We need a robotic lawn mower for ordinary family gardens, up to about 700 m² of grass inside a buried boundary wire. It's for people who want the lawn done without thinking about it, at a middle price: cost matters, but it has to last for years outdoors. Plan on 8,000 a year. It should mow for an hour on a charge at an average draw of 60 W, with the blade at 2,800 rpm, climb 20 degree slopes, and let the owner set the cut anywhere from 30 to 50 mm. One person has to carry it, so keep it under 12 kg, and inside 600 mm long, 480 wide and 290 high so it fits our carton.

It docks nose first on the charging station we already make. That gives 29.4 V and 2 A for a 25.9 V pack, through two sprung contacts 198 mm apart and 79 mm above the ground, which meet the front corners at 38 degrees to straight ahead. It lives outside, so IPX4. It must pass IEC 60335-2-107. What worries me most there is the blade: it has to stand still within 2 s when somebody presses stop or picks the mower up, from either end. It should also notice rain and go home.

We make garden machines, with our own tooling for plastic and metal parts. There's no paint line, and final assembly is by hand at benches with screwdrivers and no soldering. Keep the moving parts in the moulds few.

---

**What the lawn asks of it**

I take 10 kg as the working mass, so 98 N. On a 20 degree slope the weight pulls back with 98 × sin 20° = 34 N, and I allow 9 N for rolling in grass. That makes 43 N at the tyres. The worst load on one drive wheel is a rut: the whole 98 N on it, with 49 N sideways at the ground.

The pack holds 25.9 V × 3.0 Ah = 78 Wh, which is 1.3 h at 60 W. Worn to 80% it still gives 1.04 h, where cheaper 2.5 Ah cells would give 0.86 h. That is thin, so the blade can't grow. If it takes two thirds of the power, a blade a fifth wider brings the worn pack's run to about 55 minutes. I settle on 249 mm. At 0.5 m/s that sweeps about 450 m² an hour.

**Three wheels and one blade**

Two driven rear wheels steer by their difference in speed, and something must carry the nose. Two front casters resist tipping better, but four wheels rock on uneven ground and unload a driven one. One central caster keeps all three down. I estimate the centre of mass 82 mm ahead of the axle and 127 mm up, with the battery in the nose. The mower then tips back at atan(82/127) = 33 degrees, and sideways at about 41.

The blade's axis is 120 mm ahead of the axle and the caster's 307.5 mm. The swivelling caster passes the blade tips by about 9 mm, and the tyres are about 47 mm away. This row sets the length.

For the cutter I weigh small pivoting knives on a disc against a rigid star. Knives store less energy, but they are a wear part the owner keeps buying. The star is 2 mm stainless 420, hardened and ground on four edges. It holds about 52 J at 2,800 rpm, so it needs a real brake. Its inertia is about 0.0012 kg m², and stopping from 293 rad/s in 2 s takes 0.18 N m. The motor gives 0.25 rated and 0.44 peak.

**Changing the cut**

Raising the wheels would move three supports. I move the cutting unit instead. The blade motor stands in a die-cast aluminium cup, 75 mm across, which slides in the chassis floor through a greased U-ring. A slit collar clamps it with one M5 screw. Travel is 30 mm, for cuts from 30 to 60 mm, with a ring on the cup every 5 mm. The cup comes to rest on a tower in the floor; were that 5 mm lower, the blade could run 4.5 mm below its guards. A sleeve in a notch stops the cup turning. A powered lift would add a motor and a screw for a setting changed a few times a year.

At the top setting the motor's tail stands 164 mm above the ground, over the tub's rim at 146. The lid therefore has a hood, which also carries the keypad.

**Wheel drives**

Each wheel needs 43 N × 0.115 m / 2 = 2.5 N m on the slope. The 36 mm gearmotor is rated at 4 N m, with the driver capping it at 7, because the gear bears 8. It reaches 57 rpm and I need 42.

Putting the wheel straight on the gear's 8 mm shaft is cheapest. But the rut load gives 98 N × 63 mm + 49 N × 115 mm = 11.8 N m at the gear's face, or about 235 MPa in that shaft, all held by the gear's own small bearings. So a separate stainless spindle runs in two 6001 bearings in a die-cast flange. At its weakest section, the 11.5 mm circlip groove, it sees 8.0 N m and about 54 MPa; 303 yields at about 240. That leaves out the groove's notch, so its fatigue life has still to be worked out. Between coupling and seal the bearing centres come only 11 mm apart, so the outer bearing takes up to about 860 N. Its static rating is about 2.4 kN.

The gear shaft slides into the spindle on a key, so the motor comes out without disturbing the bearings. A cross pin drives the hub, and an M8 nut clamps the hub against the pin. The two gearmotors lie in line, with 51 mm between their tails for the leads. This line sets the width: 434 mm over the spindle ends.

**A dry box under a plain skin**

Boards, battery and motors sit in one dry box, a tub of PA6-GF30 with a gasketed lid. I could make the outer shell the sealed body, but then the button, hinges and vents all become leaks. With a dry box inside, the skin may let water through. Shell, bonnet, top panel, cover and bumper are ASA, which stands sunlight unpainted. At 8,000 a year moulds pay for all of these. Five moulds need slides, ten in all: three each for tub and bonnet, two for the cover, one each for bumper and height collar. The other plastic parts pull straight. Flat metal parts are stamped, and spindle and blade boss are turned from bar.

Combs of PP-GF30 guard the blade's sides, with gaps of about 9 mm between teeth to let grass in. Tyres are EPDM with 19 lugs, keyed to the rim. The caster is one bent 10 mm rod in an acetal bush. The rod is 304 stainless, as its wheel would wear through zinc plating. With the rut load on the caster, 98 N and 49 N sideways, the worst bend sees 7.1 N m and about 97 MPa on its inside; 304 yields at about 200.

**Stopping it**

The stop button's plunger holds two sealed switches pressed. Pushing it releases them after 0.9 mm, and so does a lost spring; a broken lead counts as a stop. One tells the controller; the other clears a latch that cuts the motor supply and brakes every motor.

When the nose is lifted the caster drops 8 mm, and a magnet on its stem tells two Hall sensors. Lifting the tail leaves the caster loaded, so the rear handle has a pressure strip in its hollow, where the fingers go. Both brake the blade through a second latch.

**Leads, assembly and service**

Wheel motor leads run straight to the main board between the wheels; the nose leads follow the tub's walls. The blade motor's lead has a loop for the 30 mm of travel. Top panel, charging plates and grip strip end in M8 plugs outside the dry box, each with a different pin count. The leads come ready-made, the panel's with its switches and rain lugs already joined, so nothing is soldered at the bench.

The tub is filled first: drives, cutting unit, caster, boards, battery. Then come lid, shell, bumper and guards, handle, wheels, and the blade last. Changing the battery means six shell screws, twelve lid screws and two at its strap. That suits only a sealed pack that lasts years, which isn't shown: its cycle life must be set against the charges that 700 m² takes in a season. If it is too short, the battery needs a hatch of its own. A switch in the tub's rear wall isolates it for work on the blade.

**Check against the brief**

The changes to shell, bumper and guards called for below are not yet in the model that follows, and hold up its release.

- Size: met. 540 mm long, 434 wide over the spindle ends, 256 high at the stop button.
- Mass under 12 kg: met by estimate, at 10 kg; weigh the first one.
- One hour at 60 W: met on paper, at 1.3 h with a new pack. At 80% it still gives 25.9 × 3.0 × 0.8 / 60 = 1.04 h, to be checked on worn cells, down to the voltage that the blade needs. If they fall short, the pack needs larger cells.
- 700 m²: to be tested. One bare pass takes about 1.2 charges, and wandering paths need several times that.
- 20 degrees: torque met. Grip to be tested: the drive wheels carry about 81 N there and need friction of 0.53. Backing up the slope, nose down, they start with only about 51 N and need 0.84, which wet grass may not give. So on slopes the controller turns the mower and doesn't back it uphill; that turn needs testing too. It also starts gently uphill, as the caster keeps only about 11 N.
- Cut 30 to 50 mm: met, 30 to 60. The owner loosens the lock screw from below, with a key and a hand beside the blade, so the manual must have the main switch turned off first.
- Blade speed of 2,800 rpm: met down to a little over 24 × 2,800 / 3,000 = 22.4 V, as the motor is rated at 3,000 on 24 V. An emptier pack would slow a fully loaded blade, so the controller must send the mower home before that.
- Docking: to be tested. The stainless plates sit at the station's height, spacing and angle, but the bumper that carries them must float. Its springs must then hold against the station's sprung contacts, or their push counts as an obstacle.
- Blade still in 2 s: missed for a tail lifted by the body and not by the handle, which is noticed only by the tilt sensor. For the rest the torque is there; to be tested, from both ends. Shell and bumper must float together on springs, with switches that brake the blade when they are lifted. Springs, switches and play have to be worked out; the play costs room at tyres and dock, and the foot test must allow for it at the guards.
- Rest of IEC 60335-2-107: missed at the guards, otherwise to be tested. The guards end 29.5 mm above the ground, so at the 30 mm setting the blade runs only 0.5 mm above their lower edge. Combs and deflectors must reach lower; how far has to be worked out with the foot test there. Nose and tail have no combs, only distance: the blade's tips run about 145 mm inside them. If the foot test reaches the tips, the tail needs a comb ahead of its handle, and the nose one on each side of the caster, whose swing leaves no room behind it.
- IPX4: to be tested. The sliding cup's ring is the seal I trust least, as grit reaches it.
- Rain: three pins in a drained well sense it; to be tested.
- Boundary wire: two coils on a board in the nose sense it; to be tested.
- Years outdoors: to be tested.
- Few moving parts in the moulds: met, with ten slides in five moulds.
- Bench work: no paint and no soldering, but missed on screwdrivers alone. The wheel drives need a small press and circlip pliers, and the nuts need spanners. May the benches have these?
- Middle price: not costed.

The shell is fixed to the tub, so knocks are felt only by the inertial sensor and the wheel current. A soft obstacle may be pushed before it is noticed. The switches of the floating shell and bumper must therefore also stop the mower at a push.

design.py (build123d, millimetres) builds the pieces and their assembly, and ends with product, the parts list, where each made piece names the folder of its shop programs. Its other words: bodies: what moves as one, the first standing still; joins: how the copies of a body hold; joints: a tree, each at 0 in the pose drawn; holds_by: the pair that keeps a setting, or hand, or load; lifted: off the floor for this move; flexible: thin and springy; stops: copies that meet at the end of a range; followers: pushed along until they touch; rolls: how it runs on the floor; springs: their two ends; cables: drawn only; order: each copy with the way it comes from, and how far; show: about six seconds of the product at work; along: threaded on before the wire is fixed; yearly: how many are made in a year; spec: the ratings, loads, sizes and flows of such a product; drives: what moves each axis; tolerances: datums, sizes and fits that matter, by piece. Part 1 of 3:

FILE: design.py
"""Robotic lawn mower with a star blade. The nose points to -x; the rear axle lies over the origin."""

import math
from functools import cache
from itertools import accumulate, pairwise

from build123d import *


SIDES = (-1, 1)
WALL, TUB_WALL = 3, 3.5
DRAFT, RIB_DRAFT = 1, 0.6
SCREW_PILOT, SCREW_CLEAR, SCREW_BOSS = 3.3, 4.6, 8  # for thread-forming screws 4.2
BOARD_PILOT, BOARD_CLEAR, BOARD_BOSS, BOARD_THICK = 2.3, 3.2, 6, 1.6  # for thread-forming screws 2.9

# Body line, nose to tail. Each row is a section through the keel: x and z of its middle, half width and fall of
# the crown, y and fall of the shoulder's foot, and how far the shoulder bulges.
KEEL = (-120, 60)
HULL = [
    (-368, 60, 86, 6, 107, 22, 1), (-361, 100, 86, 6, 109, 25, 1), (-355, 128, 86, 6, 112, 30, 1),
    (-348, 151, 87, 6.5, 116, 34, 1.5), (-340, 164, 88, 7, 121, 40, 2), (-329, 173, 90, 7, 128, 45, 2.5),
    (-314, 181, 92, 7, 136, 52, 3), (-275, 196, 97, 7, 149, 59, 5), (-208, 215.5, 106, 6, 160, 62, 7),
    (-150, 229, 114, 6, 166, 65, 8), (-85, 239.5, 121, 6, 171, 72, 9), (-20, 244, 127, 5.5, 174, 88, 10),
    (30, 239, 128, 3.5, 175, 88, 10), (62, 227, 128, 3, 175, 86, 10), (91, 208, 127, 3, 174, 84, 10),
    (116, 181, 125, 3, 172, 82, 10), (133, 150, 123, 3, 170, 80, 10), (141, 110, 121, 3, 168, 78, 10),  # tail
    (143, 60, 121, 3, 168, 78, 10),
]
# Shell: its flank in plan at FLANK_Z, and the belt line over it from the side
FLANK = [(-390, 74), (-334, 111.5), (-288, 140), (-225, 167), (-172, 183), (-112, 194), (-40, 196), (160, 196)]
FLANK_Z, FLANK_LEAN = 104, 3
BELT = [(-352, 60), (-335, 101), (-325, 124), (-313, 141), (-296, 150), (-258, 155), (-172, 162), (-100, 169)]
SILL_X, SILL_Z, SILL_SLOPE = -373, 99, 4.3  # the plane in which shell and bumper meet
ARCH_AT, ARCH_R, ARCH_LIP_R, ARCH_Y, ARCH_FOOT_Z, TAIL_Z = (2.5, 113), 124.5, 118, 202, 86, 147
SCOOP = [(-283, 170), (-277, 163), (-120, 177), (-101, 198), (-66, 225), (-66, 245), (-283, 245)]  # panel in the shoulder
SCOOP_TOP, SCOOP_DEPTH = [(-290, 121), (-240, 121), (-190, 124), (-130, 131), (-60, 140)], 0.8
SCOOP_CORNER, BELT_ROUND = 7, 2.5
LAMP = [(-380, 90), (-332, 90), (-318, 105), (-299, 126), (-330, 130), (-380, 130)]  # false headlamp, as deep as the scoop
ARCH_PANEL = [(-74, 188), (-60, 173), (-42, 165.5), (-15, 162.5), (28, 169), (56, 188)]  # sunk into the top of the arch
BEAD_FROM, BEAD_TO, BEAD_HEIGHT, BEAD_END_X = 0.8, 6.3, 1.2, 62  # beside the bonnet, measured down the shoulder
POSTS = [(-296, 100), (-160, 157), (112, 118)]  # shell to tub; the first two take the bumper too
BONNET_BOSSES, BONNET_WELL = [(-300, 64), (-180, 90), (-45, 102), (96, 96)], 13
PANEL_BOSSES, PANEL_WELL = [(-222, 26), (-110, 46), (-30, 54)], 7
KEYPAD_WINDOW = [(-13, 74), (19, 74), (23, 54), (76, 50)]

# Bonnet, top panel and keypad cover: heights over the shell, and outlines in plan
BONNET_UNDER, BONNET_TOP, GATE_RELIEF = 0.3, 3, (9, 0.8)  # the relief clears the scar of the shell's sprue
PANEL_UNDER, PANEL_TOP, PANEL_WALL, CHANNEL_DEPTH = 3.15, 8, 2.4, 1.6
PANEL = [(-249, 39), (-207, 48), (-154, 58), (-90, 67), (-6, 73), (60, 72), (102, 67)]
CHANNEL = [(-168, 15), (-130, 24), (-75, 34), (-6, 41), (60, 42), (122, 39)]
GRILLE_X, GRILLE_LEAN, GRILLE_R = -368, 13, 420  # its face at the sill, leaning back and curved in plan
GRILLE_Z, GRILLE_HALF, GRILLE_FRAME, GRILLE_SLOTS, GRILLE_PITCH, GRILLE_SLOT = 160, 57, 4.5, 12, 8.5, 4.6
HINGE_X, HINGE_Z, HINGE_PIN, EAR_Y, LUG_Y, EAR_THICK = 10.5, 235, 3, 67.8, 74.4, 4
SEAM_R, SEAM_GAP, COVER_OPEN = 22, 1, 105
CATCH_AT, CATCH_GAP, CATCH_MAGNET = (63, 44), 0.8, (8, 3)  # a pair of magnets on each side keeps the cover shut
COVER_LIP, COVER_LIP_Z = (7, 40), 202.5  # a finger lifts the cover by it
RAIN_X, RAIN_Z, RAIN_PITCH, RAIN_WELL = -152, 231, 7, (12, 23)  # the pins are cap screws
RAIN_DRAIN, LEAD_SLOT = (2.6, 20), 14
STOP_X, STOP_D, STOP_TOP, STOP_FLOOR, STOP_TRAVEL = -58, 43, 255.5, 241.5, 4
STOP_STEM, STOP_FLANGE, STOP_FOOT, STOP_SEAT, STOP_GUIDE_TOP = 10, (24, 2.5), 224, 243, 247.5  # plunger and its guide
SPRING_D, SPRING_WIRE, SPRING_FITTED = 16.5, 0.8, STOP_TOP - 3 - STOP_FLOOR
# The plunger's flange holds two micro switches pressed. They let go after 0.9 mm, and so does a lost plunger or spring
MICRO, MICRO_END, MICRO_PIN, MICRO_PRESSED = (13.3, 5.3, 6.5), 3.65, 2.4, 1.5
MICRO_Y, MICRO_Z, MICRO_SCREW = 10.1, STOP_FOOT + MICRO_PIN - MICRO_PRESSED, (STOP_X - 6.5, 17.2)

# Bumper: its face in plan at BUMPER_Z
BUMPER = [(-386, 0), (-383, 35), (-373, 69), (-357.5, 96), (-334, 120.5), (-290, 148), (-240, 171), (-190, 187),
          (-140, 197), (-80, 202)]
BUMPER_Z, BUMPER_LEAN, BUMPER_CHAMFER, BUMPER_END_X = 80, 2, 3.5, -126
HEM_Z, HEM_SLOPE = 60.5, -1  # its lower edge, at SILL_X
LIP_OUT, LIP_HEIGHT, LIP_END_X = 4, 6.5, -254
PAD_OUT, PAD_Y, PAD_LIP = 2.5, 69, 1.5
PAD_END, PAD_BEVEL, PAD_SLANT = (-335.5, 122.3), 17, 4.5  # its rear end is a bevel that starts here, at these angles to x and to z
VENT_X, VENT_Z, VENT_DEPTH, VENT_RIBS, VENT_PITCH, VENT_CORNER = -223, 82, 2.5, 8, 12.4, 7
CONTACT_AT, CONTACT_TURN, CONTACT_R = (-358.3, 98.5, 79), 38, 130  # middle of the pocket's floor
CONTACT_SIZE, CONTACT_THICK, CONTACT_WALL = (54, 16.5), 0.8, 3.65
STUD_HOLE, STUD_LENGTH, TERMINAL_DROP, LUG_TAG = 6, 16, 7, 4.5
GUARD_Z, GUARD_FOOT = 85, 29.5  # combs and deflectors hang from the one height down to the other
COMB_CENTRE, COMB_R, COMB_LEAN, COMB_FLANGE = (20, -334), 551, 3, 21
TEETH, FIRST_TOOTH, TOOTH_PITCH, TOOTH_WIDTH, TOOTH_ROOT = 9, 121.9, 1.59, 6.5, 60  # pitch in degrees
TOOTH_RIB, GUARD_RIB = (2.2, 16), 9  # behind each tooth, and beside the bosses that carry the guards
DEFLECTOR = [(-151, GUARD_FOOT), (-124, GUARD_Z), (-117, GUARD_Z), (-91, GUARD_FOOT)]
DEFLECTOR_WEB_Y, DEFLECTOR_SCREWS = 186, [(-139, 174), (-139, 156)]
DEFLECTOR_RIBS, DEFLECTOR_IN = (-146, -132, -121), 145  # gussets behind the web
LEAD_CLIP = (-370, 30, 86)  # the right plate's lead runs round the nose through two notched ribs
HANDLE_X, HANDLE_Z, HANDLE_HALF, HANDLE_ARM_Y = (127, 149), (54, 75), 160, 82
HANDLE_SCREWS = [(66, HANDLE_ARM_Y), (88, HANDLE_ARM_Y)]
GRIP_STRIP = (15, 300, 22)  # in the bar's hollow: a hand that lifts the mower presses it, and the blade stops

# Chassis tub and its lid
TUB = [(-326, 52, 20), (-205, 122, 60), (100, 122, 30)]  # corners of the floor and their radii
FLOOR_Z, RIM_Z, RIM_WIDTH, SEAL_THICK, SEAL_GAP = 92, 146, 11, 3, 2
INSIDE_Z, LID_Z = FLOOR_Z + TUB_WALL, RIM_Z + SEAL_GAP
LID_SCREWS = [(-322, 73), (-222, 130), (-120, 138), (-48, 138), (52, 138), (116, 42)]
DECK_Z, HOOD, HOOD_Z, HOOD_LEAN = 160, (-160, 72, 58), 214, 10
VENT_HOLE, VENT_AT = 12.3, (-250, -30)
SOCKET_HOLE, CHARGE_SOCKET, GRIP_SOCKET, PANEL_SOCKET = 8.2, (-277, -58), (40, HANDLE_ARM_Y), (-192, 0)  # M8 connectors, IEC 61076-2-104
SOCKET_GROOVE = 1.2  # for an O-ring 8 x 1.5
PLUG_OUTLET = (17, 19)  # an angled plug's lead leaves this far from its axis and from the wall
ROCKER_AT, ROCKER_BODY, ROCKER_BEZEL = (TUB[-1][0] - 0.8, 0, 131), (19, 12.7), (21, 15)  # main switch, in the rear wall
CABLE_GUIDES, CABLE_Y, CABLE_Z, CROSS_RIB_X = (-185, -135, -85), 111, 108, -55
BATTERY_X, BATTERY_Z, BATTERY = -230, INSIDE_Z + 2, (40, 140, 42)
PAD_SIZE, PAD_THICK, SEAL_BAND = (BATTERY[0] - 4, BATTERY[1] - 10), 3, (-2, RIM_WIDTH - 2)
STRAP_Y, STRAP_Z, STRAP_WIDTH, STRAP_THICK = 85, 123, 18, 1
STRAP_LEG, STRAP_END, STRAP_FOOT = BATTERY[1] / 2 + 3, STRAP_Y + 8, STRAP_Z - BATTERY_Z - BATTERY[2]
MAIN_AT, MAIN_SIZE, MAIN_CORNER = (60, 0, 112), (68, 224), 16
MAIN_HOLES = [(side * x, y) for x, y in ((22, -104), (29, 0), (22, 104)) for side in SIDES]
NOSE_AT, NOSE_SIZE, NOSE_HOLES = (-282.5, 0, 132), (30, 116), [(0, -30), (0, 30)]
KEYS_AT, KEYS_SIZE = (-3, 0, HOOD_Z - 8.8 - BOARD_THICK), (136, 80)
KEYS_HOLES = [(x, y) for x in (-63, 3, 63) for y in (-35, 35)]
KEYS, LAMPS = [(x, y) for x in (36, 54) for y in (-20, 0, 20)], [(21, y) for y in (-21, -7, 7, 21)]
MAIN_PLUGS = {"left wheel": (-24, -84), "blade": (-24, -40), "charge": (-27, -9), "battery": (-27, 22), "switch": (-6, 16), "keypad": (26, 44),
              "right wheel": (-24, 66), "grip": (-13, 106), "nose": (2, 106)}
NOSE_PLUG, KEYS_PLUGS = (8, 0), {"main": (-8, 26), "panel": (-44, 26)}
FOIL_X, FOIL_SIZE, FOIL_THICK, KEY_HOLE = 39, (58, 72), 0.125, 14

# Wheel drives, along the axle from the gearmotor's face
WHEEL_R = AXLE_Z = 115
SEAT_Y, SEAT_HALF, GASKET_THICK, GASKET_GAP = TUB[-1][1] + 1.2, 38, 3, 2.5
DRIVE_Y = SEAT_Y + GASKET_GAP
GEAR_D, GEAR_LENGTH, GEAR_PILOT, GEAR_PCD, GEAR_SHAFT = 36, 100, 20, 28, (8, 18)
GEAR_KEY, GEAR_KEYWAY, RELIEF_HOLE = (5, 15), (3, 5.4), (4, 16.5)  # key DIN 6885 3 x 3 x 10; the keyway's width and floor; the hole that it ends in
PLATE, PLATE_THICK, FLANGE_RIM, FLANGE_THICK, FLANGE_BOLTS = (62, 38), 2, 3, 6, (50, 26)
BOLT_CLEAR, BOLT_PAD, BOLT_SEAL, INSERT = 4.5, 10, 1, (5, 6)
FLANGE = tuple(size + 2 * FLANGE_RIM for size in PLATE)
SPINDLE_D, BEARING_D, BEARING_WIDTH = 12, 28, 8  # 6001
SEAL_TRACK = SPINDLE_D - 0.05  # the bearings slide over it
BEARINGS_AT, CLIP_AT, LIP_SEAL_AT, FLANGE_END = (20, 31), 39.1, 43, 50.5
BORE_GROOVE = 29.4  # for a circlip DIN 472 28
COUPLING_D, COUPLING_AT, CROSS_PIN = 18, 4, (5, 32)

# Drive wheels, along the axle from the outer face of the web
WEB_Y, TYRE_IN, TYRE_OUT, RIM_R, BEAD_R, BEAD_Z = 200, -30, 8, 102, 86, -4
TREAD_R, LUGS, LUG_WIDTH, FIRST_LUG = 110, 19, 10, 8
DISC_R, DISC_THICK, DISC_SCREW_R, SPOKES, HUB_R, HUB_FACE = 93, 3.5, 73, 5, 19.5, 5.5
WINDOW_R, WINDOW_AT, WINDOW_OUT = 33, 67.5, 80
PIN_SEAT, HUB_STEP = 1, 3.5  # the nut clamps the hub against the cross pin
PIN_AT = WEB_Y - DRIVE_Y + PIN_SEAT - CROSS_PIN[0] / 2
NUT_AT = WEB_Y - DRIVE_Y + HUB_FACE
SPINDLE_END = NUT_AT + 11.5

# Cutting unit, upward from the blade's underside
CUTTER_X, CUT_HIGH, CUT_LOW = -120, 60, 30
BLADE_R, BLADE_ROOT_R, BLADE_TIP, BLADE_THICK, BEVEL, BEVEL_LENGTH = 124.5, 44, 18, 2, 25, 55
BLADE_HOLES = [(15, 45), (17, 120)]  # radius and angle of two balanced pairs, which fit only with the bevels up
SPIGOT_D, BOSS_D, BOSS_FACE, BOSS_HUB_D, BOSS_TOP, BLADE_SHAFT = 16, 44, 10, 18, 16, 8
BLADE_LAND, KEYWAY = 0.2, (2, 5.05)  # keyway DIN 6885: its width, and its floor from the axis
CUP_D, CUP_FOOT, CUP_FLOOR, CUP_FLANGE, CUP_FLANGE_R, CUP_BORE = 75, 8, (24, 28), (89, 93), 48, 22
MOTOR_D, MOTOR_LENGTH, MOTOR_PCD = 57, 76, 38
TOWER_Z = CUT_LOW + CUP_FLANGE[0]
GUIDE_R, GUIDE_ANGLE, GUIDE_D, GUIDE_TOP = 47, 145, 8, CUT_HIGH + CUP_FLANGE[1]
CUP_SEAL, SEAL_ROOM = (CUP_D + 8, 6), 6.5
COLLAR_HEIGHT, COLLAR_THICK, COLLAR_SLIT, COLLAR_SCREW_R, COLLAR_ANGLES = 20, 3.8, 2, 53, (110, 180, 250)
MARK = (0.5, 0.2)  # a ring on the cup for each 5 mm of cutting height, read at the collar's edge
MARKS = [FLOOR_Z - COLLAR_HEIGHT - height for height in range(CUT_HIGH, CUT_LOW - 1, -5)]
CLAMP_X, CLAMP_Z, CLAMP_EAR, CLAMP_R = 46, -10, 9.5, 6
CLAMP_FACE = COLLAR_SLIT / 2 + CLAMP_EAR + CLAMP_R * math.tan(math.radians(RIB_DRAFT))

# Caster
CASTER_R, CASTER_WIDTH, CASTER_X, TRAIL = 33, 30, -307.5, 20
ROD_D, ROD_BEND, CROOK_Y, CROOK_Z, STEM_TAP = 10, 15, 35, 68, 10
BUSH_D, BUSH_BORE, BUSH_FLANGE, BUSH_FLAT, CASTER_TOWER, CASTER_DROP = 14, 10.2, (17, 2), 8, 120, 8
CAP_D, CAP_BORE, CAP_HEIGHT, CAP_SCREW_Y = 22, 15, 19, 18
ROD_WASHER, ROD_COLLAR = (10.5, 20, 2), (20, 10)  # the thrust washer is sunk into the floor
CASTER_PLAY = 1  # end play of the wheel between its washers, which leaves it room to swell in the wet
GRIP_RING = (15.6, 1.2, 1.6)  # between wheel and bend; pliers open it, so it goes on from the axle's free end
THRUST_Z, CAP_Z = FLOOR_Z + ROD_WASHER[2], CASTER_TOWER + BUSH_FLANGE[1]
BUSH_LENGTH = CASTER_TOWER - THRUST_Z - 0.3
STEM_TOP = CAP_Z + CASTER_DROP


# ---------------------------------------------------------------- shapes that several pieces use

def tan(degrees):
    return math.tan(math.radians(degrees))


def polar(r, degrees):
    return r * math.cos(math.radians(degrees)), r * math.sin(math.radians(degrees))


def both_sides(points):
    """The points (x, y) and their mirror images."""
    return [(x, side * y) for x, y in points for side in SIDES]


def outline(points):
    return Wire.make_polygon([Vector(p) for p in points])


def along_y(profile, y0, y1):
    """A side view, given as points (x, z) or as a wire in the XZ plane, drawn out from y0 to y1."""
    wire = profile if isinstance(profile, Wire) else outline((x, 0, z) for x, z in profile)
    return Solid.extrude(Face(wire).translate((0, y0, 0)), (0, y1 - y0, 0))


def along_z(plan, z0, z1):
    wire = plan if isinstance(plan, Wire) else outline(plan)
    return Solid.extrude(Face(wire).translate((0, 0, z0)), (0, 0, z1 - z0))


def along_x(front, x0, x1):
    wire = front if isinstance(front, Wire) else outline((0, y, z) for y, z in front)
    return Solid.extrude(Face(wire).translate((x0, 0, 0)), (x1 - x0, 0, 0))


def spun(profile, x=0, y=0):
    """The points (r, z) turned about an upright axis."""
    return Solid.revolve(Face(outline((x + r, y, z) for r, z in profile)), 360, Axis((x, y, 0), (0, 0, 1)))


def post(x, y, tip, root, d, draft=RIB_DRAFT):
    """A round that is d across at its tip and widens toward its root."""
    return spun([(0, tip), (d / 2, tip), (d / 2 + abs(root - tip) * tan(draft), root), (0, root)], x, y)


def boss(x, y, tip, root, d=SCREW_BOSS, pilot=SCREW_PILOT):
    """A screw boss, cored down to its root, with a lead-in."""
    grow, lead = abs(root - tip) * tan(RIB_DRAFT), math.copysign(0.5, root - tip)
    return spun([(pilot / 2 + 0.5, tip), (d / 2, tip), (d / 2 + grow, root), (pilot / 2 - grow, root), (pilot / 2, tip + lead)], x, y)


def magnet_pockets(mouth, way):
    """For the magnets of the cover's catch, upward (1) or downward (-1)."""
    return [post(x, y, mouth + way * CATCH_MAGNET[1], mouth, CATCH_MAGNET[0] + 0.1) for x, y in both_sides([CATCH_AT])]


def block(x0, x1, y0, y1, tip, root, draft=RIB_DRAFT):
    """A rib or pad of these sizes at its tip, which widens toward its root."""
    (x0, x1), (y0, y1) = sorted((x0, x1)), sorted((y0, y1))
    return Solid.make_loft([outline([(x0 - g, y0 - g, z), (x1 + g, y0 - g, z), (x1 + g, y1 + g, z), (x0 - g, y1 + g, z)])
                            for z, g in ((tip, 0), (root, abs(root - tip) * tan(draft)))], ruled=True)


def rod_y(x, z, d, y0, y1):
    return Solid.make_cylinder(d / 2, abs(y1 - y0), Plane((x, min(y0, y1), z), z_dir=(0, 1, 0)))


def rounded(corners):
    """An outline through corners (x, y, radius)."""
    edges = []
    for k, (x, y, r) in enumerate(corners):
        here = Vector(x, y)
        back, on = ((Vector(*corners[i % len(corners)][:2]) - here).normalized() for i in (k - 1, k + 1))
        half = math.radians(back.get_angle(on)) / 2
        middle = here + (back + on).normalized() * (r / math.sin(half) - r)
        edges.append(Edge.make_three_point_arc(here + back * (r / math.tan(half)), middle, here + on * (r / math.tan(half))))
    return closed(*edges)


def window(half, grow, radius=4):
    """An opening with these corners on its right side."""
    corners = [*((x, -y, radius) for x, y in half), *((x, y, radius) for x, y in half[::-1])]
    return rounded(corners).offset_2d(grow) if grow else rounded(corners)


def shifted(points, by):
    """A line of points in a plane, moved to its left."""
    out = []
    for k, (x, y) in enumerate(points):
        (x0, y0), (x1, y1) = points[max(k - 1, 0)], points[min(k + 1, len(points) - 1)]
        run = math.hypot(x1 - x0, y1 - y0)
        out.append((x - by * (y1 - y0) / run, y + by * (x1 - x0) / run))
    return out


def curve(points, like):
    """A spline through the points, paced like the line that they were shifted from."""
    pace = [0, *accumulate(math.dist(a, b) for a, b in pairwise(like))]
    return Edge.make_spline([Vector(p) for p in points], parameters=pace)


def closed(*edges):
    """A wire of these edges, with a straight line from the end of each to the start of the next."""
    return Wire([e for a, b in pairwise([*edges, edges[0]]) for e in (a, Edge.make_line(a @ 1, b @ 0))])


def plan_ring(half, out, z):
    """The outline with these points on its right side, grown by out, at height z."""
    side = shifted(half, out)
    return closed(curve([(x, y, z) for x, y in side], half), curve([(x, -y, z) for x, y in side[::-1]], half[::-1]))


def sill_z(x):
    return SILL_Z + (x - SILL_X) * tan(SILL_SLOPE)


def hem_z(x):
    return HEM_Z + (x - SILL_X) * tan(HEM_SLOPE)


# ---------------------------------------------------------------- the body's surfaces

@cache
def stations():
    """The rows of HULL and those between them, on a natural cubic spline, each with the body's normal."""
    gaps = [math.dist(a[:2], b[:2]) for a, b in pairwise(HULL)]
    columns = []
    for values in zip(*HULL):
        rates = [(b - a) / h for (a, b), h in zip(pairwise(values), gaps)]
        bends = [0] * len(values)
        for _ in range(40):
            for k in range(1, len(gaps)):
                beside = gaps[k - 1] * bends[k - 1] + gaps[k] * bends[k + 1]
                bends[k] = (6 * (rates[k] - rates[k - 1]) - beside) / (2 * (gaps[k - 1] + gaps[k]))
        spots = [(k, i / n) for k, h in enumerate(gaps) for n in [math.ceil(h / 24)] for i in range(n)] + [(len(gaps) - 1, 1)]
        columns.append([(values[k] + t * rates[k] * gaps[k] - gaps[k] ** 2 / 6 * t * (1 - t) * ((2 - t) * bends[k] + (1 + t) * bends[k + 1]),
                         rates[k] + gaps[k] / 6 * ((3 * (1 - t) ** 2 - 1) * -bends[k] + (3 * t * t - 1) * bends[k + 1])) for k, t in spots])
    return [([value for value, _ in row], Vector(-row[1][1], 0, row[0][1]).normalized()) for row in zip(*columns)]


def crown_point(station, y, height):
    (x, z, half, fall, *_), normal = station
    inward = Vector(KEEL[0] - x, 0, KEEL[1] - z).normalized()
    return Vector(x, y, z) + inward * (fall * (y / half) ** 2 - height / abs(inward.dot(normal)))


def bow(a, b, c):
    """The parabola from a over b to c."""
    return Edge.make_bezier(a, b * 2 - (a + c) / 2, c)


def keel_point(station, y):
    x, z = station[0][:2]
    return Vector(KEEL[0], y, KEEL[1]) + Vector(x - KEEL[0], 0, z - KEEL[1]).normalized() * 12


def seats(places, depth):
    """Screw seats on both sides, this far under the crown."""
    def top(x, y):
        line = [crown_point(s, y, 0) for s in stations()]
        return next(a.Z + (b.Z - a.Z) * (x - a.X) / (b.X - a.X) for a, b in pairwise(line) if a.X <= x <= b.X)
    return [(x, y, round(top(x, y) - depth)) for x, y in both_sides(places)]


@cache
def crown(height, half=150):
    """All that lies under a surface at this height over the shell's crown."""
    return Solid.make_loft([closed(bow(*(crown_point(s, y, height) for y in (-half, 0, half))),
                                   Edge.make_line(keel_point(s, half), keel_point(s, -half))) for s in stations()])


@cache
def shoulders():
    """At each station the middle and the foot of the right shoulder, and the way out of it."""
    rails = []
    for station in stations():
        x, z, half, _, foot_y, foot_fall, bulge = station[0]
        inward = Vector(KEEL[0] - x, 0, KEEL[1] - z).normalized()
        edge, foot = crown_point(station, half, 0), Vector(x, foot_y, z) + inward * foot_fall
        across = (foot - edge).normalized().cross(inward.cross(Vector(0, 1, 0)))
        rails.append(((edge + foot) / 2 + across * math.copysign(bulge, across.Y), foot, across * math.copysign(1, across.Y)))
    return rails


@cache
def hull(inset):
    """Crown and shoulders, the shoulders running on past the belt line."""
    rows, rails = stations(), shoulders()
    sections = []
    for k, (station, (middle, foot, across)) in enumerate(zip(rows, rails)):
        run = (rails[min(k + 1, len(rows) - 1)][0] - rails[max(k - 1, 0)][0]).normalized()
        depth = across * (inset / math.sqrt(1 - across.dot(run) ** 2))
        edge = crown_point(station, station[0][2] - 0.3 * inset, -inset)
        middle, foot = middle - depth, foot - depth
        over = [edge * ((1 - t) * (1 - 2 * t)) + middle * (4 * t * (1 - t)) + foot * (t * (2 * t - 1)) for t in (0, 0.6, 1.2)]
        other = [Vector(p.X, -p.Y, p.Z) for p in over[::-1]]
        keel = [over[2], keel_point(station, over[2].Y), keel_point(station, -over[2].Y), other[0]]
        sections.append(Wire([bow(other[2], crown_point(station, 0, -inset), edge), bow(*over),
                              *(Edge.make_line(a, b) for a, b in pairwise(keel)), bow(*other)]))
    return Solid.make_loft(sections)


# ---------------------------------------------------------------- shell

def arch_profile(r, low):
    """A wheel arch from the side: a round over the axle, with legs that spread by 3 degrees."""
    (middle, z), (x, up) = ARCH_AT, polar(r, 3)
    foot = x + (z + up - low) * tan(3)
    return closed(Edge.make_three_point_arc((middle - x, 0, z + up), (middle, 0, z + r), (middle + x, 0, z + up)),
                  Edge.make_line((middle + foot, 0, low), (middle - foot, 0, low)))


def shell_wells():
    return seats(BONNET_BOSSES, BONNET_WELL) + seats(PANEL_BOSSES, PANEL_WELL)


def under_belt(inset):
    belt = curve([(x, 0, z) for x, z in shifted(BELT, -inset)], BELT)
    return along_y(closed(belt, Edge.make_line((BELT[-1][0], 0, 50), (BELT[0][0], 0, 50))), -220, 220)


def bead():
    """It runs along the right shoulder's upper edge, and sinks into it behind the axle."""
    sections = []
    for station, (middle, foot, across) in zip(stations(), shoulders()):
        x, edge = station[0][0], crown_point(station, station[0][2], 0)
        line = bow(edge, middle, foot)
        start, top, end = (line @ (s / line.length) for s in (BEAD_FROM, (BEAD_FROM + BEAD_TO) / 2, BEAD_TO))
        way = (end - start).normalized()
        up = (across - way * across.dot(way)).normalized()
        height = BEAD_HEIGHT if x < BEAD_END_X else -0.3
        sections.append(closed(bow(start - up * 0.9, top + up * height, end - up * 0.9), Edge.make_line(end - up * 1.5, start - up * 1.5)))
        if height < 0:
            return Solid.make_loft(sections)


@cache
def shell_body(inset):
    """The shell as a full body, this far inside its outer face."""
    low, high = 70, 260
    with BuildPart() as arches:
        add(along_y(arch_profile(ARCH_R - inset, low), -250, 250))
        add(along_x([(side * (ARCH_Y - inset - (z - ARCH_FOOT_Z) * tan(FLANK_LEAN)), z) for side, z in ((-1, 60), (1, 60), (1, high), (-1, high))], -150, 150),
            mode=Mode.INTERSECT)
        if inset < WALL:
            fillet([e for e in arches.edges() if abs(e.center().Y) > ARCH_Y - 20 and e.center().Z > low + 1], WALL - inset)
    flanks = Solid.make_loft([plan_ring(FLANK, -inset - (z - FLANK_Z) * tan(FLANK_LEAN), z) for z in (low + 5, high)])
    with BuildPart() as belt:
        add(under_belt(inset) & flanks)
        if inset == 0:
            fillet([e for e in belt.edges() if abs(e.center().Y) > 100 and e.center().Z > FLANK_Z and e.geom_type == GeomType.BSPLINE and e.length > 200], BELT_ROUND)
    with BuildPart() as body:
        add([hull(inset) & flanks, belt.part, arches.part])
        add([post(x, y, z - inset, z + 30, SCREW_BOSS + 0.8 + 2 * inset, DRAFT) for x, y, z in shell_wells()], mode=Mode.SUBTRACT)
    return body.part


@cache
def under_shell():
    """What lies below the shell's lower edge."""
    gap, leg_x = 0.3, BUMPER_END_X - 0.7
    (x, up), rear = polar(ARCH_LIP_R, 3), math.sqrt(ARCH_LIP_R ** 2 - (TAIL_Z - AXLE_Z) ** 2)
    arch = Edge.make_three_point_arc((-x, 0, AXLE_Z + up), (0, 0, AXLE_Z + ARCH_LIP_R), (rear, 0, TAIL_Z))
    line = [(rear, TAIL_Z), (250, TAIL_Z), (250, 0), (-480, 0), (-480, sill_z(-480) + gap), (leg_x, sill_z(leg_x) + gap),
            (leg_x + 1.8, ARCH_FOOT_Z), (-x - (AXLE_Z + up - ARCH_FOOT_Z) * tan(3), ARCH_FOOT_Z), (-x, AXLE_Z + up)]
    between_arches = block(-110, 110, -113, 113, 170, 250, 0)  # where the screw wells hang
    return along_y(Wire([arch, *(Edge.make_line((a, 0, b), (c, 0, d)) for (a, b), (c, d) in pairwise(line))]), -300, 300) - between_arches


def top_openings(grow):
    """Ways through shell and bonnet for the rain pins, the stop button, the leads between them and the keypad."""
    long, wide = (size / 2 + PANEL_WALL + 1 for size in RAIN_WELL)
    return [along_z(window([(RAIN_X - long, wide), (RAIN_X + long, wide)], grow, 1.5), 215, 260), post(STOP_X, 0, 225, 260, STOP_D + 8 + 2 * grow),
            block(RAIN_X, STOP_X, -LEAD_SLOT / 2 - grow, LEAD_SLOT / 2 + grow, 215, 260), along_z(window(KEYPAD_WINDOW, grow), 205, 260)]


@cache
def make_shell():
    with BuildPart() as scoops:
        with BuildSketch(Plane.XZ.offset(-100)) as side_view:
            Polygon(*SCOOP, align=None)
            fillet(side_view.vertices().sort_by_distance(SCOOP[2])[0], SCOOP_CORNER)
        extrude(amount=100, dir=(0, 1, 0))
        add(along_z(closed(curve(SCOOP_TOP, SCOOP_TOP), Edge.make_line((SCOOP_TOP[-1][0], 195), (SCOOP_TOP[0][0], 195))), 150, 250), mode=Mode.INTERSECT)
        add(along_z(LAMP, 90, 180) - under_belt(0))
        mirror(about=Plane.XZ)
        add(hull(SCOOP_DEPTH), mode=Mode.SUBTRACT)
    with BuildPart() as arch_panels:
        add(along_z(closed(curve(ARCH_PANEL, ARCH_PANEL)), 190, 250))
        mirror(about=Plane.XZ)
        add(rod_y(*ARCH_AT, 2 * (ARCH_R - SCOOP_DEPTH), -250, 250), mode=Mode.SUBTRACT)
    with BuildPart() as posts:
        add([boss(x, y, RIM_Z, RIM_Z + 55) for x, y in both_sides(POSTS)])
        add(hull(WALL / 2), mode=Mode.INTERSECT)
    with BuildPart() as shell:
        add(shell_body(0))
        add([scoops.part, arch_panels.part], mode=Mode.SUBTRACT)
        add([bead(), bead().mirror(Plane.XZ)])
        add([shell_body(WALL), under_shell()], mode=Mode.SUBTRACT)
        add(posts.part)
        add(top_openings(1), mode=Mode.SUBTRACT)
        add([along_z(window([(HINGE_X - 8, LUG_Y + 7), (HINGE_X + 8, LUG_Y + 7)], 0), 220, 260)], mode=Mode.SUBTRACT)
        with Locations(*shell_wells()):
            Cylinder(SCREW_CLEAR / 2, 3 * WALL, mode=Mode.SUBTRACT)
    return shell.part


# ---------------------------------------------------------------- bonnet with its grille

def grille_outline(x, grow):
    brow = Edge.make_three_point_arc(*((x, side * (GRILLE_HALF + grow), GRILLE_Z + grow - 4 * abs(side)) for side in (1, 0, -1)))
    face = Face(closed(brow, Edge.make_line(*((x, side * (GRILLE_HALF + grow + 4), 80) for side in SIDES))))
    return face.fillet_2d(max(6 + grow / 2, 1.5), face.vertices().sort_by(Axis.Z)[-2:]).outer_wire()


def grille_drum(inset):
    axis = Plane((GRILLE_X + GRILLE_R / math.cos(math.radians(GRILLE_LEAN)), 0, SILL_Z), x_dir=(0, 1, 0), z_dir=(tan(GRILLE_LEAN), 0, 1))
    return Solid.make_cylinder(GRILLE_R - inset, 300, axis.offset(-200))


@cache
def grille_body(inset):
    """The raised pad of the grille, with bevelled sides."""
    return Solid.make_loft([grille_outline(-385, -7 - inset), grille_outline(-325, 7 - inset)]) & grille_drum(inset)


@cache
def under_bonnet():
    return along_y([(-480, 0), (-480, sill_z(-480) + 0.6), (0, sill_z(0) + 0.6), (60, TAIL_Z + 3), (250, TAIL_Z + 3), (250, 0)], -300, 300)


@cache
def make_bonnet():
    sections = []
    for s in stations():
        half, edge = s[0][2] + 0.5, 4
        under = [crown_point(s, y, BONNET_UNDER) for y in (half, 0, -half)]
        over = [crown_point(s, y, BONNET_TOP) for y in (edge - half, 0, half - edge)]
        corner = [crown_point(s, side * (half - 1.2), BONNET_TOP) for side in SIDES]
        sections.append(Wire([bow(*under), Edge.make_bezier(under[2], corner[0], over[0]), bow(*over), Edge.make_bezier(over[2], corner[1], under[0])]))
    with BuildPart() as underside:
        add([boss(x, y, z, z + 25) for x, y, z in seats(BONNET_BOSSES, BONNET_WELL)])
        add([block(HINGE_X - 4.5, HINGE_X + 4.5, side * LUG_Y, side * (LUG_Y + EAR_THICK), HINGE_Z - 4.5, 250) for side in SIDES])
        add(crown(1.5), mode=Mode.INTERSECT)
    with BuildPart() as field:
        add(Solid.extrude(Face(grille_outline(-385, -GRILLE_FRAME - 1)), (60, 0, 0)))
        add(grille_drum(1.2), mode=Mode.SUBTRACT)
    with BuildSketch(Plane.YZ.offset(-385)) as slots:
        for k in range(GRILLE_SLOTS):
            y = (k - (GRILLE_SLOTS - 1) / 2) * GRILLE_PITCH
            low, high = SILL_Z + 4, GRILLE_Z - GRILLE_FRAME - 2 - 4 * (y / 50) ** 2
            SlotCenterPoint(((y * 1.02), (low + high) / 2), (y * 0.99, high - GRILLE_SLOT / 2), GRILLE_SLOT)
    with BuildPart() as bonnet:
        add(Solid.make_loft(sections))
        add(grille_body(0) - crown(1.5))
        add([grille_body(3.8), field.part, under_bonnet()], mode=Mode.SUBTRACT)
        extrude(slots.sketch, 45, mode=Mode.SUBTRACT)
        add(underside.part)
        add(top_openings(0), mode=Mode.SUBTRACT)
        add([block(HINGE_X - 3.5, HINGE_X + 3.5, side * (EAR_Y + EAR_THICK + 0.1), side * (LUG_Y + 1), HINGE_Z - 3.5, HINGE_Z + 3.5)
             for side in SIDES])  # cheeks that keep the cover's ears
        add([post(x, y, z, z + 25, SCREW_BOSS + 1.2) for x, y, z in seats(PANEL_BOSSES, PANEL_WELL)], mode=Mode.SUBTRACT)
        add(rod_y(HINGE_X, HINGE_Z, HINGE_PIN + 0.25, -LUG_Y - 6, LUG_Y + 6), mode=Mode.SUBTRACT)
        x, z = max(HULL, key=lambda row: row[1])[:2]
        add(post(x, 0, z + GATE_RELIEF[1], z - 1, GATE_RELIEF[0]), mode=Mode.SUBTRACT)
    return bonnet.part


# ---------------------------------------------------------------- top panel, keypad cover, stop button

def rounded_plan(half, out, z, radius):
    face = Face(plan_ring(half, out, z))
    return face.fillet_2d(radius, face.vertices()).outer_wire()


@cache
def spine_body(inset):
    """Top panel and keypad cover as one full body, this far inside their outer face."""
    def plan(z):
        within = inset + (z - 240) * tan(DRAFT)
        return rounded_plan([(PANEL[0][0] + within, PANEL[0][1]), *PANEL[1:-1], (PANEL[-1][0] - within, PANEL[-1][1])], -within, z, 9 - inset)

    with BuildPart() as spine:
        add(Solid.make_loft([plan(180), plan(270)]))
        add(crown(PANEL_TOP - inset), mode=Mode.INTERSECT)
        if inset == 0:
            fillet(spine.faces().sort_by(Axis.Z)[-1].edges(), 3)
        channel = along_z(rounded_plan([(CHANNEL[0][0] - inset, CHANNEL[0][1]), *CHANNEL[1:]], inset, 0, 4 + inset), 170, 275)
        add(channel - crown(PANEL_TOP - inset - CHANNEL_DEPTH), mode=Mode.SUBTRACT)
    return spine.part


def panel_wells(grow):
    long, wide = (size / 2 + grow for size in RAIN_WELL)
    return [post(STOP_X, 0, STOP_FLOOR - grow, 260, STOP_D + 1 + 2 * grow, DRAFT), block(RAIN_X - long, RAIN_X + long, -wide, wide, RAIN_Z - grow, 245, DRAFT)]


@cache
def spine():
    return spine_body(0) - [spine_body(PANEL_WALL), crown(PANEL_UNDER)]


def cover_side(grow):
    """The cover's side of the seam, which is round about the hinge so that the cover can turn under the panel."""
    land = HINGE_X - 19 + 2.5 * bool(grow)
    return rod_y(HINGE_X, HINGE_Z, 2 * (SEAM_R + grow), -90, 90) + along_y([(HINGE_X, 170), (130, 170), (130, 270), (HINGE_X, 270)], -90, 90), land


def stem_d(z):
    """The stop plunger's diameter at this height, at rest."""
    return STOP_STEM - 2 * (z - STOP_FOOT) * tan(RIB_DRAFT)


@cache
def make_top_panel():
    behind, land = cover_side(SEAM_GAP)
    with BuildPart() as bosses:
        add([boss(x, y, z, z + 22) for x, y, z in seats(PANEL_BOSSES, PANEL_WELL)] + panel_wells(PANEL_WALL))
        add(crown(PANEL_TOP - CHANNEL_DEPTH - 0.4), mode=Mode.INTERSECT)
    with BuildPart() as panel:
        add(spine())
        add(behind, mode=Mode.SUBTRACT)
        split(bisect_by=Plane.YZ.offset(land), keep=Keep.BOTTOM)
        add(bosses.part)
        add(panel_wells(0), mode=Mode.SUBTRACT)
        # guide of the stop plunger, with a spigot for the spring; a pocket for each micro switch, with a slot for its lead
        root, (long, wide, high), end = STOP_FLOOR - 1, MICRO, STOP_X + MICRO_END + 0.1
        add([post(STOP_X, 0, STOP_FOOT, root, STOP_STEM + 3.8), post(STOP_X, 0, STOP_GUIDE_TOP, root, STOP_STEM + 4.2)])
        add([boss(x, y, MICRO_Z, STOP_FLOOR - PANEL_WALL + 0.2) for x, y in both_sides([MICRO_SCREW])])
        for y in (-MICRO_Y, MICRO_Y):
            add(block(end - long - 1.8, end + 1.6, y - wide / 2 - 1.5, y + wide / 2 + 1.5, MICRO_Z, root))
            add([block(end - long - 0.2, end, y - wide / 2 - 0.05, y + wide / 2 + 0.05, MICRO_Z + high, MICRO_Z),
                 block(end - long + 1, end - 1.2, y - wide / 2 + 0.3, y + wide / 2 - 0.3, STOP_FLOOR - PANEL_WALL, MICRO_Z),
                 block(end - long - 3, end - long, y - 1.4, y + 1.4, MICRO_Z + high - 1, MICRO_Z)], mode=Mode.SUBTRACT)
        add(post(STOP_X, 0, STOP_GUIDE_TOP, STOP_FOOT, stem_d(STOP_GUIDE_TOP) + 0.3), mode=Mode.SUBTRACT)
        with Locations((RAIN_X, 0, RAIN_Z)), GridLocations(0, RAIN_PITCH, 1, 3):
            Cylinder(1.35, 8, mode=Mode.SUBTRACT)
        with Locations((RAIN_X + (RAIN_WELL[0] - RAIN_DRAIN[0]) / 2 - 0.1, 0, RAIN_Z - PANEL_WALL / 2)):  # drain in the floor of the rain well
            Box(*RAIN_DRAIN, PANEL_WALL + 1, mode=Mode.SUBTRACT)
        with Locations((CHANNEL[0][0] + 4, 0, RAIN_Z), (STOP_X - 18, 0, STOP_FLOOR)):  # drains of the channel and of the button's well
            Box(1.6, 7, 12, mode=Mode.SUBTRACT)
    return panel.part


@cache
def make_keypad_cover():
    behind, land = cover_side(0)
    with BuildPart() as ears:
        add([block(HINGE_X - 4.5, HINGE_X + 4.5, side * EAR_Y, side * (EAR_Y + EAR_THICK - 0.3), HINGE_Z - 4.5, 255) for side in SIDES])
        add([boss(x, y, HOOD_Z + CATCH_GAP, 240, CATCH_MAGNET[0] + 3, CATCH_MAGNET[0] - 1.5) for x, y in both_sides([CATCH_AT])])
        add(magnet_pockets(HOOD_Z + CATCH_GAP, 1), mode=Mode.SUBTRACT)
        add(crown(PANEL_TOP - 1.5), mode=Mode.INTERSECT)
    with BuildPart() as cover:
        add(spine())
        add(behind, mode=Mode.INTERSECT)
        split(bisect_by=Plane.YZ.offset(land), keep=Keep.TOP)
        add(ears.part)
        with BuildSketch(Plane.XY.offset(COVER_LIP_Z)):
            with Locations((PANEL[-1][0] - 0.5, 0)):
                RectangleRounded(2 * COVER_LIP[0], COVER_LIP[1], 5)
            split(bisect_by=Plane.YZ.offset(PANEL[-1][0] - 0.5), keep=Keep.TOP)
        extrude(amount=PANEL_WALL, taper=DRAFT)
        add(rod_y(HINGE_X, HINGE_Z, HINGE_PIN - 0.04, -LUG_Y, LUG_Y), mode=Mode.SUBTRACT)
    return cover.part


@cache
def make_stop_button():
    """z = 0 is the foot of the guide."""
    r, top, skirt, wall = STOP_D / 2, STOP_TOP - STOP_FOOT, STOP_FLOOR + STOP_TRAVEL - STOP_FOOT, 2.2
    with BuildPart() as button:
        with BuildSketch(Plane.XZ):
            with BuildLine():
                TangentArc((0, top), (r - 0.2, top - 1.2), tangent=(1, 0))
                Polyline((r - 0.2, top - 1.2), (r, skirt), (r - wall, skirt), (r - wall - 0.2, top - 3), (0, top - 3), (0, top))
            make_face()
        revolve(axis=Axis.Z)
        fillet(button.edges().filter_by(GeomType.CIRCLE).filter_by_position(Axis.Z, top - 1.3, top - 1.1), 2.2)
        add(boss(0, 0, STOP_SEAT - STOP_FOOT, top - 2.9, BOARD_BOSS, BOARD_PILOT))
    return button.part


@cache
def make_stop_plunger():
    """Runs in the guide, and is screwed to the button from inside; z = 0 is the top of its flange."""
    (flange, thick), seat, top = STOP_FLANGE, STOP_SEAT - STOP_FOOT, STOP_FLOOR + SPRING_FITTED - 0.3
    tip, top = stem_d(top) / 2, top - STOP_FOOT
    with BuildPart() as plunger:
        with BuildSketch(Plane.XZ):
            Polygon((0, -thick), (flange / 2, -thick), (flange / 2 - 0.1, 0), (STOP_STEM / 2, 0), (tip, top - 0.4), (tip - 0.4, top), (0, top), align=None)
        revolve(axis=Axis.Z)
        add([post(0, 0, seat, top, BOARD_BOSS + 0.1), post(0, 0, seat - 2, -thick, BOARD_BOSS + 0.4)], mode=Mode.SUBTRACT)
        with Locations((0, 0, seat)):
            Cylinder(BOARD_CLEAR / 2, 6, mode=Mode.SUBTRACT)
    return plunger.part


@cache
def make_stop_spring():
    with BuildPart() as spring:
        with BuildSketch():
            Circle(SPRING_D / 2)
            Circle(SPRING_D / 2 - SPRING_WIRE, mode=Mode.SUBTRACT)
        extrude(amount=SPRING_FITTED)
    return spring.part


# ---------------------------------------------------------------- bumper, combs, deflectors, handle

def bumper_ring(out, level, rise):
    """The bumper's outline grown by out, this much over the plane of its hem or its sill."""
    whole = [(x, -y) for x, y in BUMPER[:0:-1]] + BUMPER
    points = []
    for (x, y), (x1, y1) in zip(whole, shifted(whole, 1)):
        grow = out - (level(x) + rise - BUMPER_Z) * tan(BUMPER_LEAN)
        x, y = x + (x1 - x) * grow, y + (y1 - y) * grow
        points.append((x, y, level(x) + rise))
    return closed(curve(points, whole))


def band(out, inset, lower=0):
    return Solid.make_loft([bumper_ring(out - inset, hem_z, -4), bumper_ring(out - inset, sill_z, -BUMPER_CHAMFER - 0.4 * inset - lower),
                            bumper_ring(out - BUMPER_CHAMFER - 0.4 * inset, sill_z, -inset - lower)], ruled=True)


@cache
def bumper_body(inset):
    """The bumper as a full body, this far inside its outer face."""
    def lip(out):
        high = LIP_HEIGHT - 0.7 * inset
        return Solid.make_loft([bumper_ring(out - inset, hem_z, -6), bumper_ring(out - inset, hem_z, high), bumper_ring(-1 - inset, hem_z, high + 3.5)], ruled=True)

    with BuildPart() as pads:
        add(along_x([(PAD_Y + inset - 2, 35), (210, 35), (210, 145), (PAD_Y + inset + 2, 145)], -410, -290))
        back, across = polar(1, 90 + PAD_BEVEL)
        split(bisect_by=Plane((*PAD_END, BUMPER_Z), z_dir=(back, across, tan(PAD_SLANT))).offset(-inset), keep=Keep.BOTTOM)
        mirror(about=Plane.XZ)
        add(band(PAD_OUT - 0.4 * inset, inset) + lip(LIP_OUT + PAD_LIP), mode=Mode.INTERSECT)
    with BuildPart() as lips:
        add(lip(LIP_OUT))
        with BuildSketch(Plane.XZ) as side_view:
            Polygon((-400, 40), (LIP_END_X - inset + 2, 40), (LIP_END_X - inset - 1, hem_z(LIP_END_X) + LIP_HEIGHT + 5), (-400, 90), align=None)
            fillet(side_view.vertices().sort_by_distance((LIP_END_X, 70))[0], 8)
        extrude(amount=250, both=True, mode=Mode.INTERSECT)
    with BuildPart() as vents:
        with BuildSketch(Plane.XZ) as side_view:
            Polygon((VENT_X - inset, VENT_Z - inset), (-60, VENT_Z - inset), (-60, 135), (VENT_X - inset - 15, 135), align=None)
            fillet(side_view.vertices().sort_by_distance((VENT_X, VENT_Z))[0], VENT_CORNER + inset)
        extrude(amount=250, both=True)
        add(Solid.make_loft([bumper_ring(-VENT_DEPTH - inset, hem_z, -4), bumper_ring(-VENT_DEPTH - inset, sill_z, 12)]), mode=Mode.SUBTRACT)
        if inset == 0:
            ribs = [VENT_X + 3 + k * VENT_PITCH for k in range(VENT_RIBS)]
            add([along_y([(x, 75), (x + 3, 75), (x + 2, 140), (x + 1, 140)], -250, 250) for x in ribs], mode=Mode.SUBTRACT)
    with BuildPart() as body:
        add([band(0, inset), pads.part, lips.part])
        add(vents.part, mode=Mode.SUBTRACT)
        add([post(x, y, RIM_Z - WALL - inset, 90, 16.4 - 2 * inset, DRAFT) for x, y in both_sides(POSTS[:2])])
    return body.part


@cache
def under_bumper():
    foot = DEFLECTOR[0][0] + (DEFLECTOR[1][0] - DEFLECTOR[0][0]) * (hem_z(-140) - GUARD_FOOT) / (GUARD_Z - GUARD_FOOT) - 1
    return along_y([(-480, 0), (-480, hem_z(-480)), (foot, hem_z(foot)), (BUMPER_END_X, GUARD_Z - 2), (BUMPER_END_X + 0.2, GUARD_Z),
                    (BUMPER_END_X - 1.8, 135), (0, 135), (0, 0)], -300, 300)


def contact_plane(side):
    """On the floor of a charging plate's pocket, with z outward and y upward."""
    (x, y, z), (back, across) = CONTACT_AT, polar(1, CONTACT_TURN)
    return Plane((x, side * y, z), x_dir=(-side * across, -back, 0), z_dir=(-back, side * across, tan(BUMPER_LEAN)))


def contact_drum(r):
    return rod_y(0, -CONTACT_R, 2 * r, -20, 20)


def comb_screws():
    places = [polar(COMB_R - 15, FIRST_TOOTH - k * TOOTH_PITCH) for k in (1.5, 5.5)]
    return [(COMB_CENTRE[0] + x, COMB_CENTRE[1] + y) for x, y in places]


def guard_ribs():
    """Combs and deflectors bear on these when they are knocked; one at each boss runs out to the bumper's wall. The last holds a charging lead."""
    (x0, y0), (x1, y1) = DEFLECTOR_SCREWS
    places = [(x, y, math.degrees(math.atan2(y - COMB_CENTRE[1], x - COMB_CENTRE[0])), 35) for x, y in comb_screws()]
    places += [(x, y, 0, GUARD_RIB) for x, y in DEFLECTOR_SCREWS]
    ribs = [block(a, b, -0.8, 0.8, GUARD_Z, 125).rotate(Axis.Z, turn).translate((x, y)) for x, y, turn, reach in places for a, b in ((-GUARD_RIB, -3), (3, reach))]
    ribs += [block(x0 - 0.9, x0 + 0.9, a, b, GUARD_Z, 125) for a, b in ((DEFLECTOR_IN, y1 - 3), (y1 + 3, y0 - 3), (y0 + 3, y0 + 35))]
    x, y, z = LEAD_CLIP
    ribs += [block(x - 20, x + 6, y - 0.8, y + 0.8, z - 5, 105) - block(x - 1.55, x + 1.55, y - 2, y + 2, z + 1.6, z - 6)]
    return ribs + [rib.mirror(Plane.XZ) for rib in ribs]


def contact_pocket():
    # its ends are splayed, so that one slide draws out of both pockets
    with BuildPart() as pocket:
        for z, longer in ((-6, 0), (6, 15)):
            with BuildSketch(Plane.XY.offset(z)):
                RectangleRounded(CONTACT_SIZE[0] + longer, CONTACT_SIZE[1] + 3, 3.5)
        loft(ruled=True)
        add(contact_drum(CONTACT_R), mode=Mode.SUBTRACT)
    return pocket.part


@cache
def bumper_moulding():
    with BuildPart() as bumper:
        add(bumper_body(0))
        add([bumper_body(WALL) - guard_ribs(), under_bumper(), along_z(tub_plan(1.5), 90, 130)], mode=Mode.SUBTRACT)
        add([boss(x, y, GUARD_Z, sill_z(x) - 2) for x, y in both_sides(comb_screws() + DEFLECTOR_SCREWS)])
        with Locations(*map(contact_plane, SIDES)):
            add([contact_pocket(), post(0, 0, -CONTACT_WALL, -CONTACT_WALL - 2, 10.4, 45)], mode=Mode.SUBTRACT)
        with Locations(*((x, y, RIM_Z - WALL) for x, y in both_sides(POSTS[:2]))):
            Cylinder(SCREW_CLEAR / 2, 3 * WALL, mode=Mode.SUBTRACT)
    return bumper.part


@cache
def make_bumper():
    with BuildPart() as bumper:
        add(bumper_moulding())
        with Locations(*map(contact_plane, SIDES)):
            Cylinder(STUD_HOLE / 2, 12, mode=Mode.SUBTRACT)
    return bumper.part


@cache
def make_charging_plate():
    with BuildPart() as plate:
        with BuildSketch(Plane.XY.offset(-6)):
            RectangleRounded(*CONTACT_SIZE, 2)
        extrude(amount=12)
        add(contact_drum(CONTACT_R + CONTACT_THICK), mode=Mode.INTERSECT)
        add(contact_drum(CONTACT_R), mode=Mode.SUBTRACT)
    return plate.part

def comb_body(inset, start=104, end=128):
    """A sector of the cone on which the right comb lies, this far inside it."""
    r = [COMB_R - inset - (z - GUARD_FOOT) * tan(COMB_LEAN) for z in (15, GUARD_Z - inset)]
    section = outline([(COMB_R - 70, 0, 15), (r[0], 0, 15), (r[1], 0, GUARD_Z - inset), (COMB_R - 70, 0, GUARD_Z - inset)])
    return Solid.revolve(Face(section).rotate(Axis.Z, start), end - start, Axis.Z).translate(COMB_CENTRE)


@cache
def make_right_comb():
    pitch, half = TOOTH_PITCH, TOOTH_WIDTH / 2
    last = FIRST_TOOTH - (TEETH - 1) * pitch
    with BuildPart() as comb:
        add(comb_body(0, last - 1, FIRST_TOOTH + 3))
        add(comb_body(WALL), mode=Mode.SUBTRACT)
        add(spun([(0, 0), (COMB_R - COMB_FLANGE - WALL, 0), (COMB_R - COMB_FLANGE - WALL, 90), (0, 90)], *COMB_CENTRE), mode=Mode.SUBTRACT)
        split(bisect_by=Plane.XY.offset(GUARD_FOOT))
        gap = (COMB_R * math.radians(pitch) - TOOTH_WIDTH) / 2
        slot = along_x([(-gap - 0.6, 20), (gap + 0.6, 20), (gap - 0.6, TOOTH_ROOT), (0.6 - gap, TOOTH_ROOT)], COMB_R - 12, COMB_R + 5)
        add([slot.rotate(Axis.Z, FIRST_TOOTH - (k + 0.5) * pitch).translate(COMB_CENTRE) for k in range(TEETH - 1)], mode=Mode.SUBTRACT)
        (thick, deep), top = TOOTH_RIB, GUARD_Z - WALL
        foot, head = (COMB_R - WALL - (z - GUARD_FOOT) * tan(COMB_LEAN) for z in (GUARD_FOOT + 2, top))
        rib = along_y([(foot + 1, GUARD_FOOT + 2), (head + 1, top + 1), (head - deep, top + 1), (foot - 1, GUARD_FOOT + 2)], -5, 5)
        rib &= block(COMB_R - 40, COMB_R, 0.3 - thick / 2, thick / 2 - 0.3, GUARD_FOOT, GUARD_Z)
        add([rib.rotate(Axis.Z, FIRST_TOOTH - k * pitch).translate(COMB_CENTRE) for k in range(TEETH)])
        ramp = [(half - 7, 20), (40, 20), (40, 90), (half + 21.5, 90), (half + 21.5, GUARD_Z - WALL), (half + 21, 62.5)]
        heel = [(0.6 - half, 20), (-0.4 - half, GUARD_Z - WALL), (-0.4 - half, 90), (-20, 90), (-20, 20)]
        add([along_x(end, COMB_R - 30, COMB_R + 5).rotate(Axis.Z, turn).translate(COMB_CENTRE) for end, turn in ((ramp, FIRST_TOOTH), (heel, last))],
            mode=Mode.SUBTRACT)
        with Locations(*((x, y, GUARD_Z) for x, y in comb_screws())):
            Cylinder(SCREW_CLEAR / 2, 3 * WALL, mode=Mode.SUBTRACT)
    return comb.part


@cache
def make_left_comb():
    with BuildPart() as comb:
        add(make_right_comb())
        mirror(about=Plane.XZ, mode=Mode.REPLACE)
    return comb.part


@cache
def deflector_body(inset):
    """Web and wedge of the right deflector as a full body, this far inside its outer face."""
    (x0, z0), (x1, z1) = DEFLECTOR[:2]
    slope, top = (x1 - x0) / (z1 - z0), GUARD_Z - inset
    front = [(x0 + inset * math.hypot(1, slope) + (z - z0) * slope, z) for z in (15, top)]
    with BuildPart() as body:
        add(along_y([*front, (-70, top), (-70, 15)], 130, 220))
        add(along_x([(130, 15), (ARCH_Y + 2.5 - inset, 15), (ARCH_Y - inset, top), (130, top)], -170, -60), mode=Mode.INTERSECT)
        if inset == 0:
            fillet([e for e in body.edges() if e.center().Y > ARCH_Y and e.center().X < -120], WALL)
        add(along_x([(130, 15), (DEFLECTOR_WEB_Y + 2.5 - inset, 15), (DEFLECTOR_WEB_Y - inset, top), (130, top)], -170, -70))
    return body.part


def deflector_bounds():
    side = [(DEFLECTOR[0][0] - 1, GUARD_FOOT), (DEFLECTOR[0][0] + 2, GUARD_Z + 1), (DEFLECTOR[2][0] - 0.5, GUARD_Z + 1), DEFLECTOR[3]]
    return along_y(side, 130, 220) & along_x([(DEFLECTOR_IN - 3.5, 20), (220, 20), (220, 90), (DEFLECTOR_IN, 90)], -170, -60)


@cache
def make_right_deflector():
    with BuildPart() as deflector:
        add(deflector_body(0))
        add(deflector_body(WALL), mode=Mode.SUBTRACT)
        gusset = along_x([(DEFLECTOR_IN, GUARD_Z), (DEFLECTOR_IN, GUARD_Z - 8), (DEFLECTOR_WEB_Y - 0.5, GUARD_FOOT + 2), (220, GUARD_FOOT + 2), (220, GUARD_Z)], -170, -60)
        add([gusset & deflector_body(1) & block(x - 0.7, x + 0.7, 130, 220, GUARD_FOOT, GUARD_Z) for x in DEFLECTOR_RIBS])
        add(along_x([(ARCH_Y + 0.5, GUARD_FOOT - 1), (ARCH_Y + 3.2, GUARD_FOOT - 1), (ARCH_Y + 3.2, GUARD_FOOT + 2), (ARCH_Y + 0.5, GUARD_FOOT + 4)],
                    DEFLECTOR[0][0] + 5, -80))  # bead along the foot
        add(deflector_bounds(), mode=Mode.INTERSECT)
        with Locations(*((x, y, GUARD_Z) for x, y in DEFLECTOR_SCREWS)):
            Cylinder(SCREW_CLEAR / 2, 3 * WALL, mode=Mode.SUBTRACT)
    return deflector.part


@cache
def make_left_deflector():
    with BuildPart() as deflector:
        add(make_right_deflector())
        mirror(about=Plane.XZ, mode=Mode.REPLACE)
    return deflector.part


@cache
def handle_body(inset):
    """Bar and arms of the rear handle as a full body, this far inside its outer face."""
    (front, back), (_, top) = HANDLE_X, HANDLE_Z
    with BuildPart() as arms:
        add([block(56 + inset, back - 8, side * (HANDLE_ARM_Y - 13 + inset), side * (HANDLE_ARM_Y + 13 - inset), FLOOR_Z - inset, 40, DRAFT) for side in SIDES])
        add(along_y([(100, FLOOR_Z + 1.2 - 1.15 * inset), (150, top - 10 - 1.15 * inset), (150, 110), (100, 110)], -120, 120), mode=Mode.SUBTRACT)
    with BuildPart() as body:
        add(block(front + inset, back - inset, inset - HANDLE_HALF, HANDLE_HALF - inset, top - inset, 40, DRAFT))
        fillet([e for e in body.edges() if e.center().Z > 45], 7 - inset)
        add(arms.part)
    return body.part


def under_handle():
    return along_y([(0, 0), (0, 80), (56, 80), (118, HANDLE_Z[0]), (200, HANDLE_Z[0]), (200, 0)], -220, 220)


@cache
def make_rear_handle():
    with BuildPart() as handle:
        add(handle_body(0))
        add([handle_body(WALL), under_handle()], mode=Mode.SUBTRACT)
        teeth = [side * (HANDLE_HALF - 11 - 17 * k) for side in SIDES for k in range(5)]  # none between the arms, where the hand goes
        add([block(HANDLE_X[1] - 2.5, HANDLE_X[1] + 0.2, y - 3.5, y + 3.5, HANDLE_Z[0] - 10, HANDLE_Z[0] + 1) for y in teeth])
        add([block(HANDLE_X[0] + 6, HANDLE_X[1] - 6, y - 1.5, y + 1.5, HANDLE_Z[1] + 1.2, HANDLE_Z[1] - 1) for y in range(-54, 55, 12)])  # grip
        with Locations(*((x, y, FLOOR_Z) for x, y in both_sides(HANDLE_SCREWS))):
            Cylinder(SCREW_CLEAR / 2, 3 * WALL, mode=Mode.SUBTRACT)
    return handle.part


# ---------------------------------------------------------------- chassis tub, lid and what lies in them

def tub_plan(out):
    """The outline of the tub's floor, grown by out."""
    floor = rounded([*((x, -y, r) for x, y, r in TUB), *TUB[::-1]])
    return floor.offset_2d(out) if out else floor
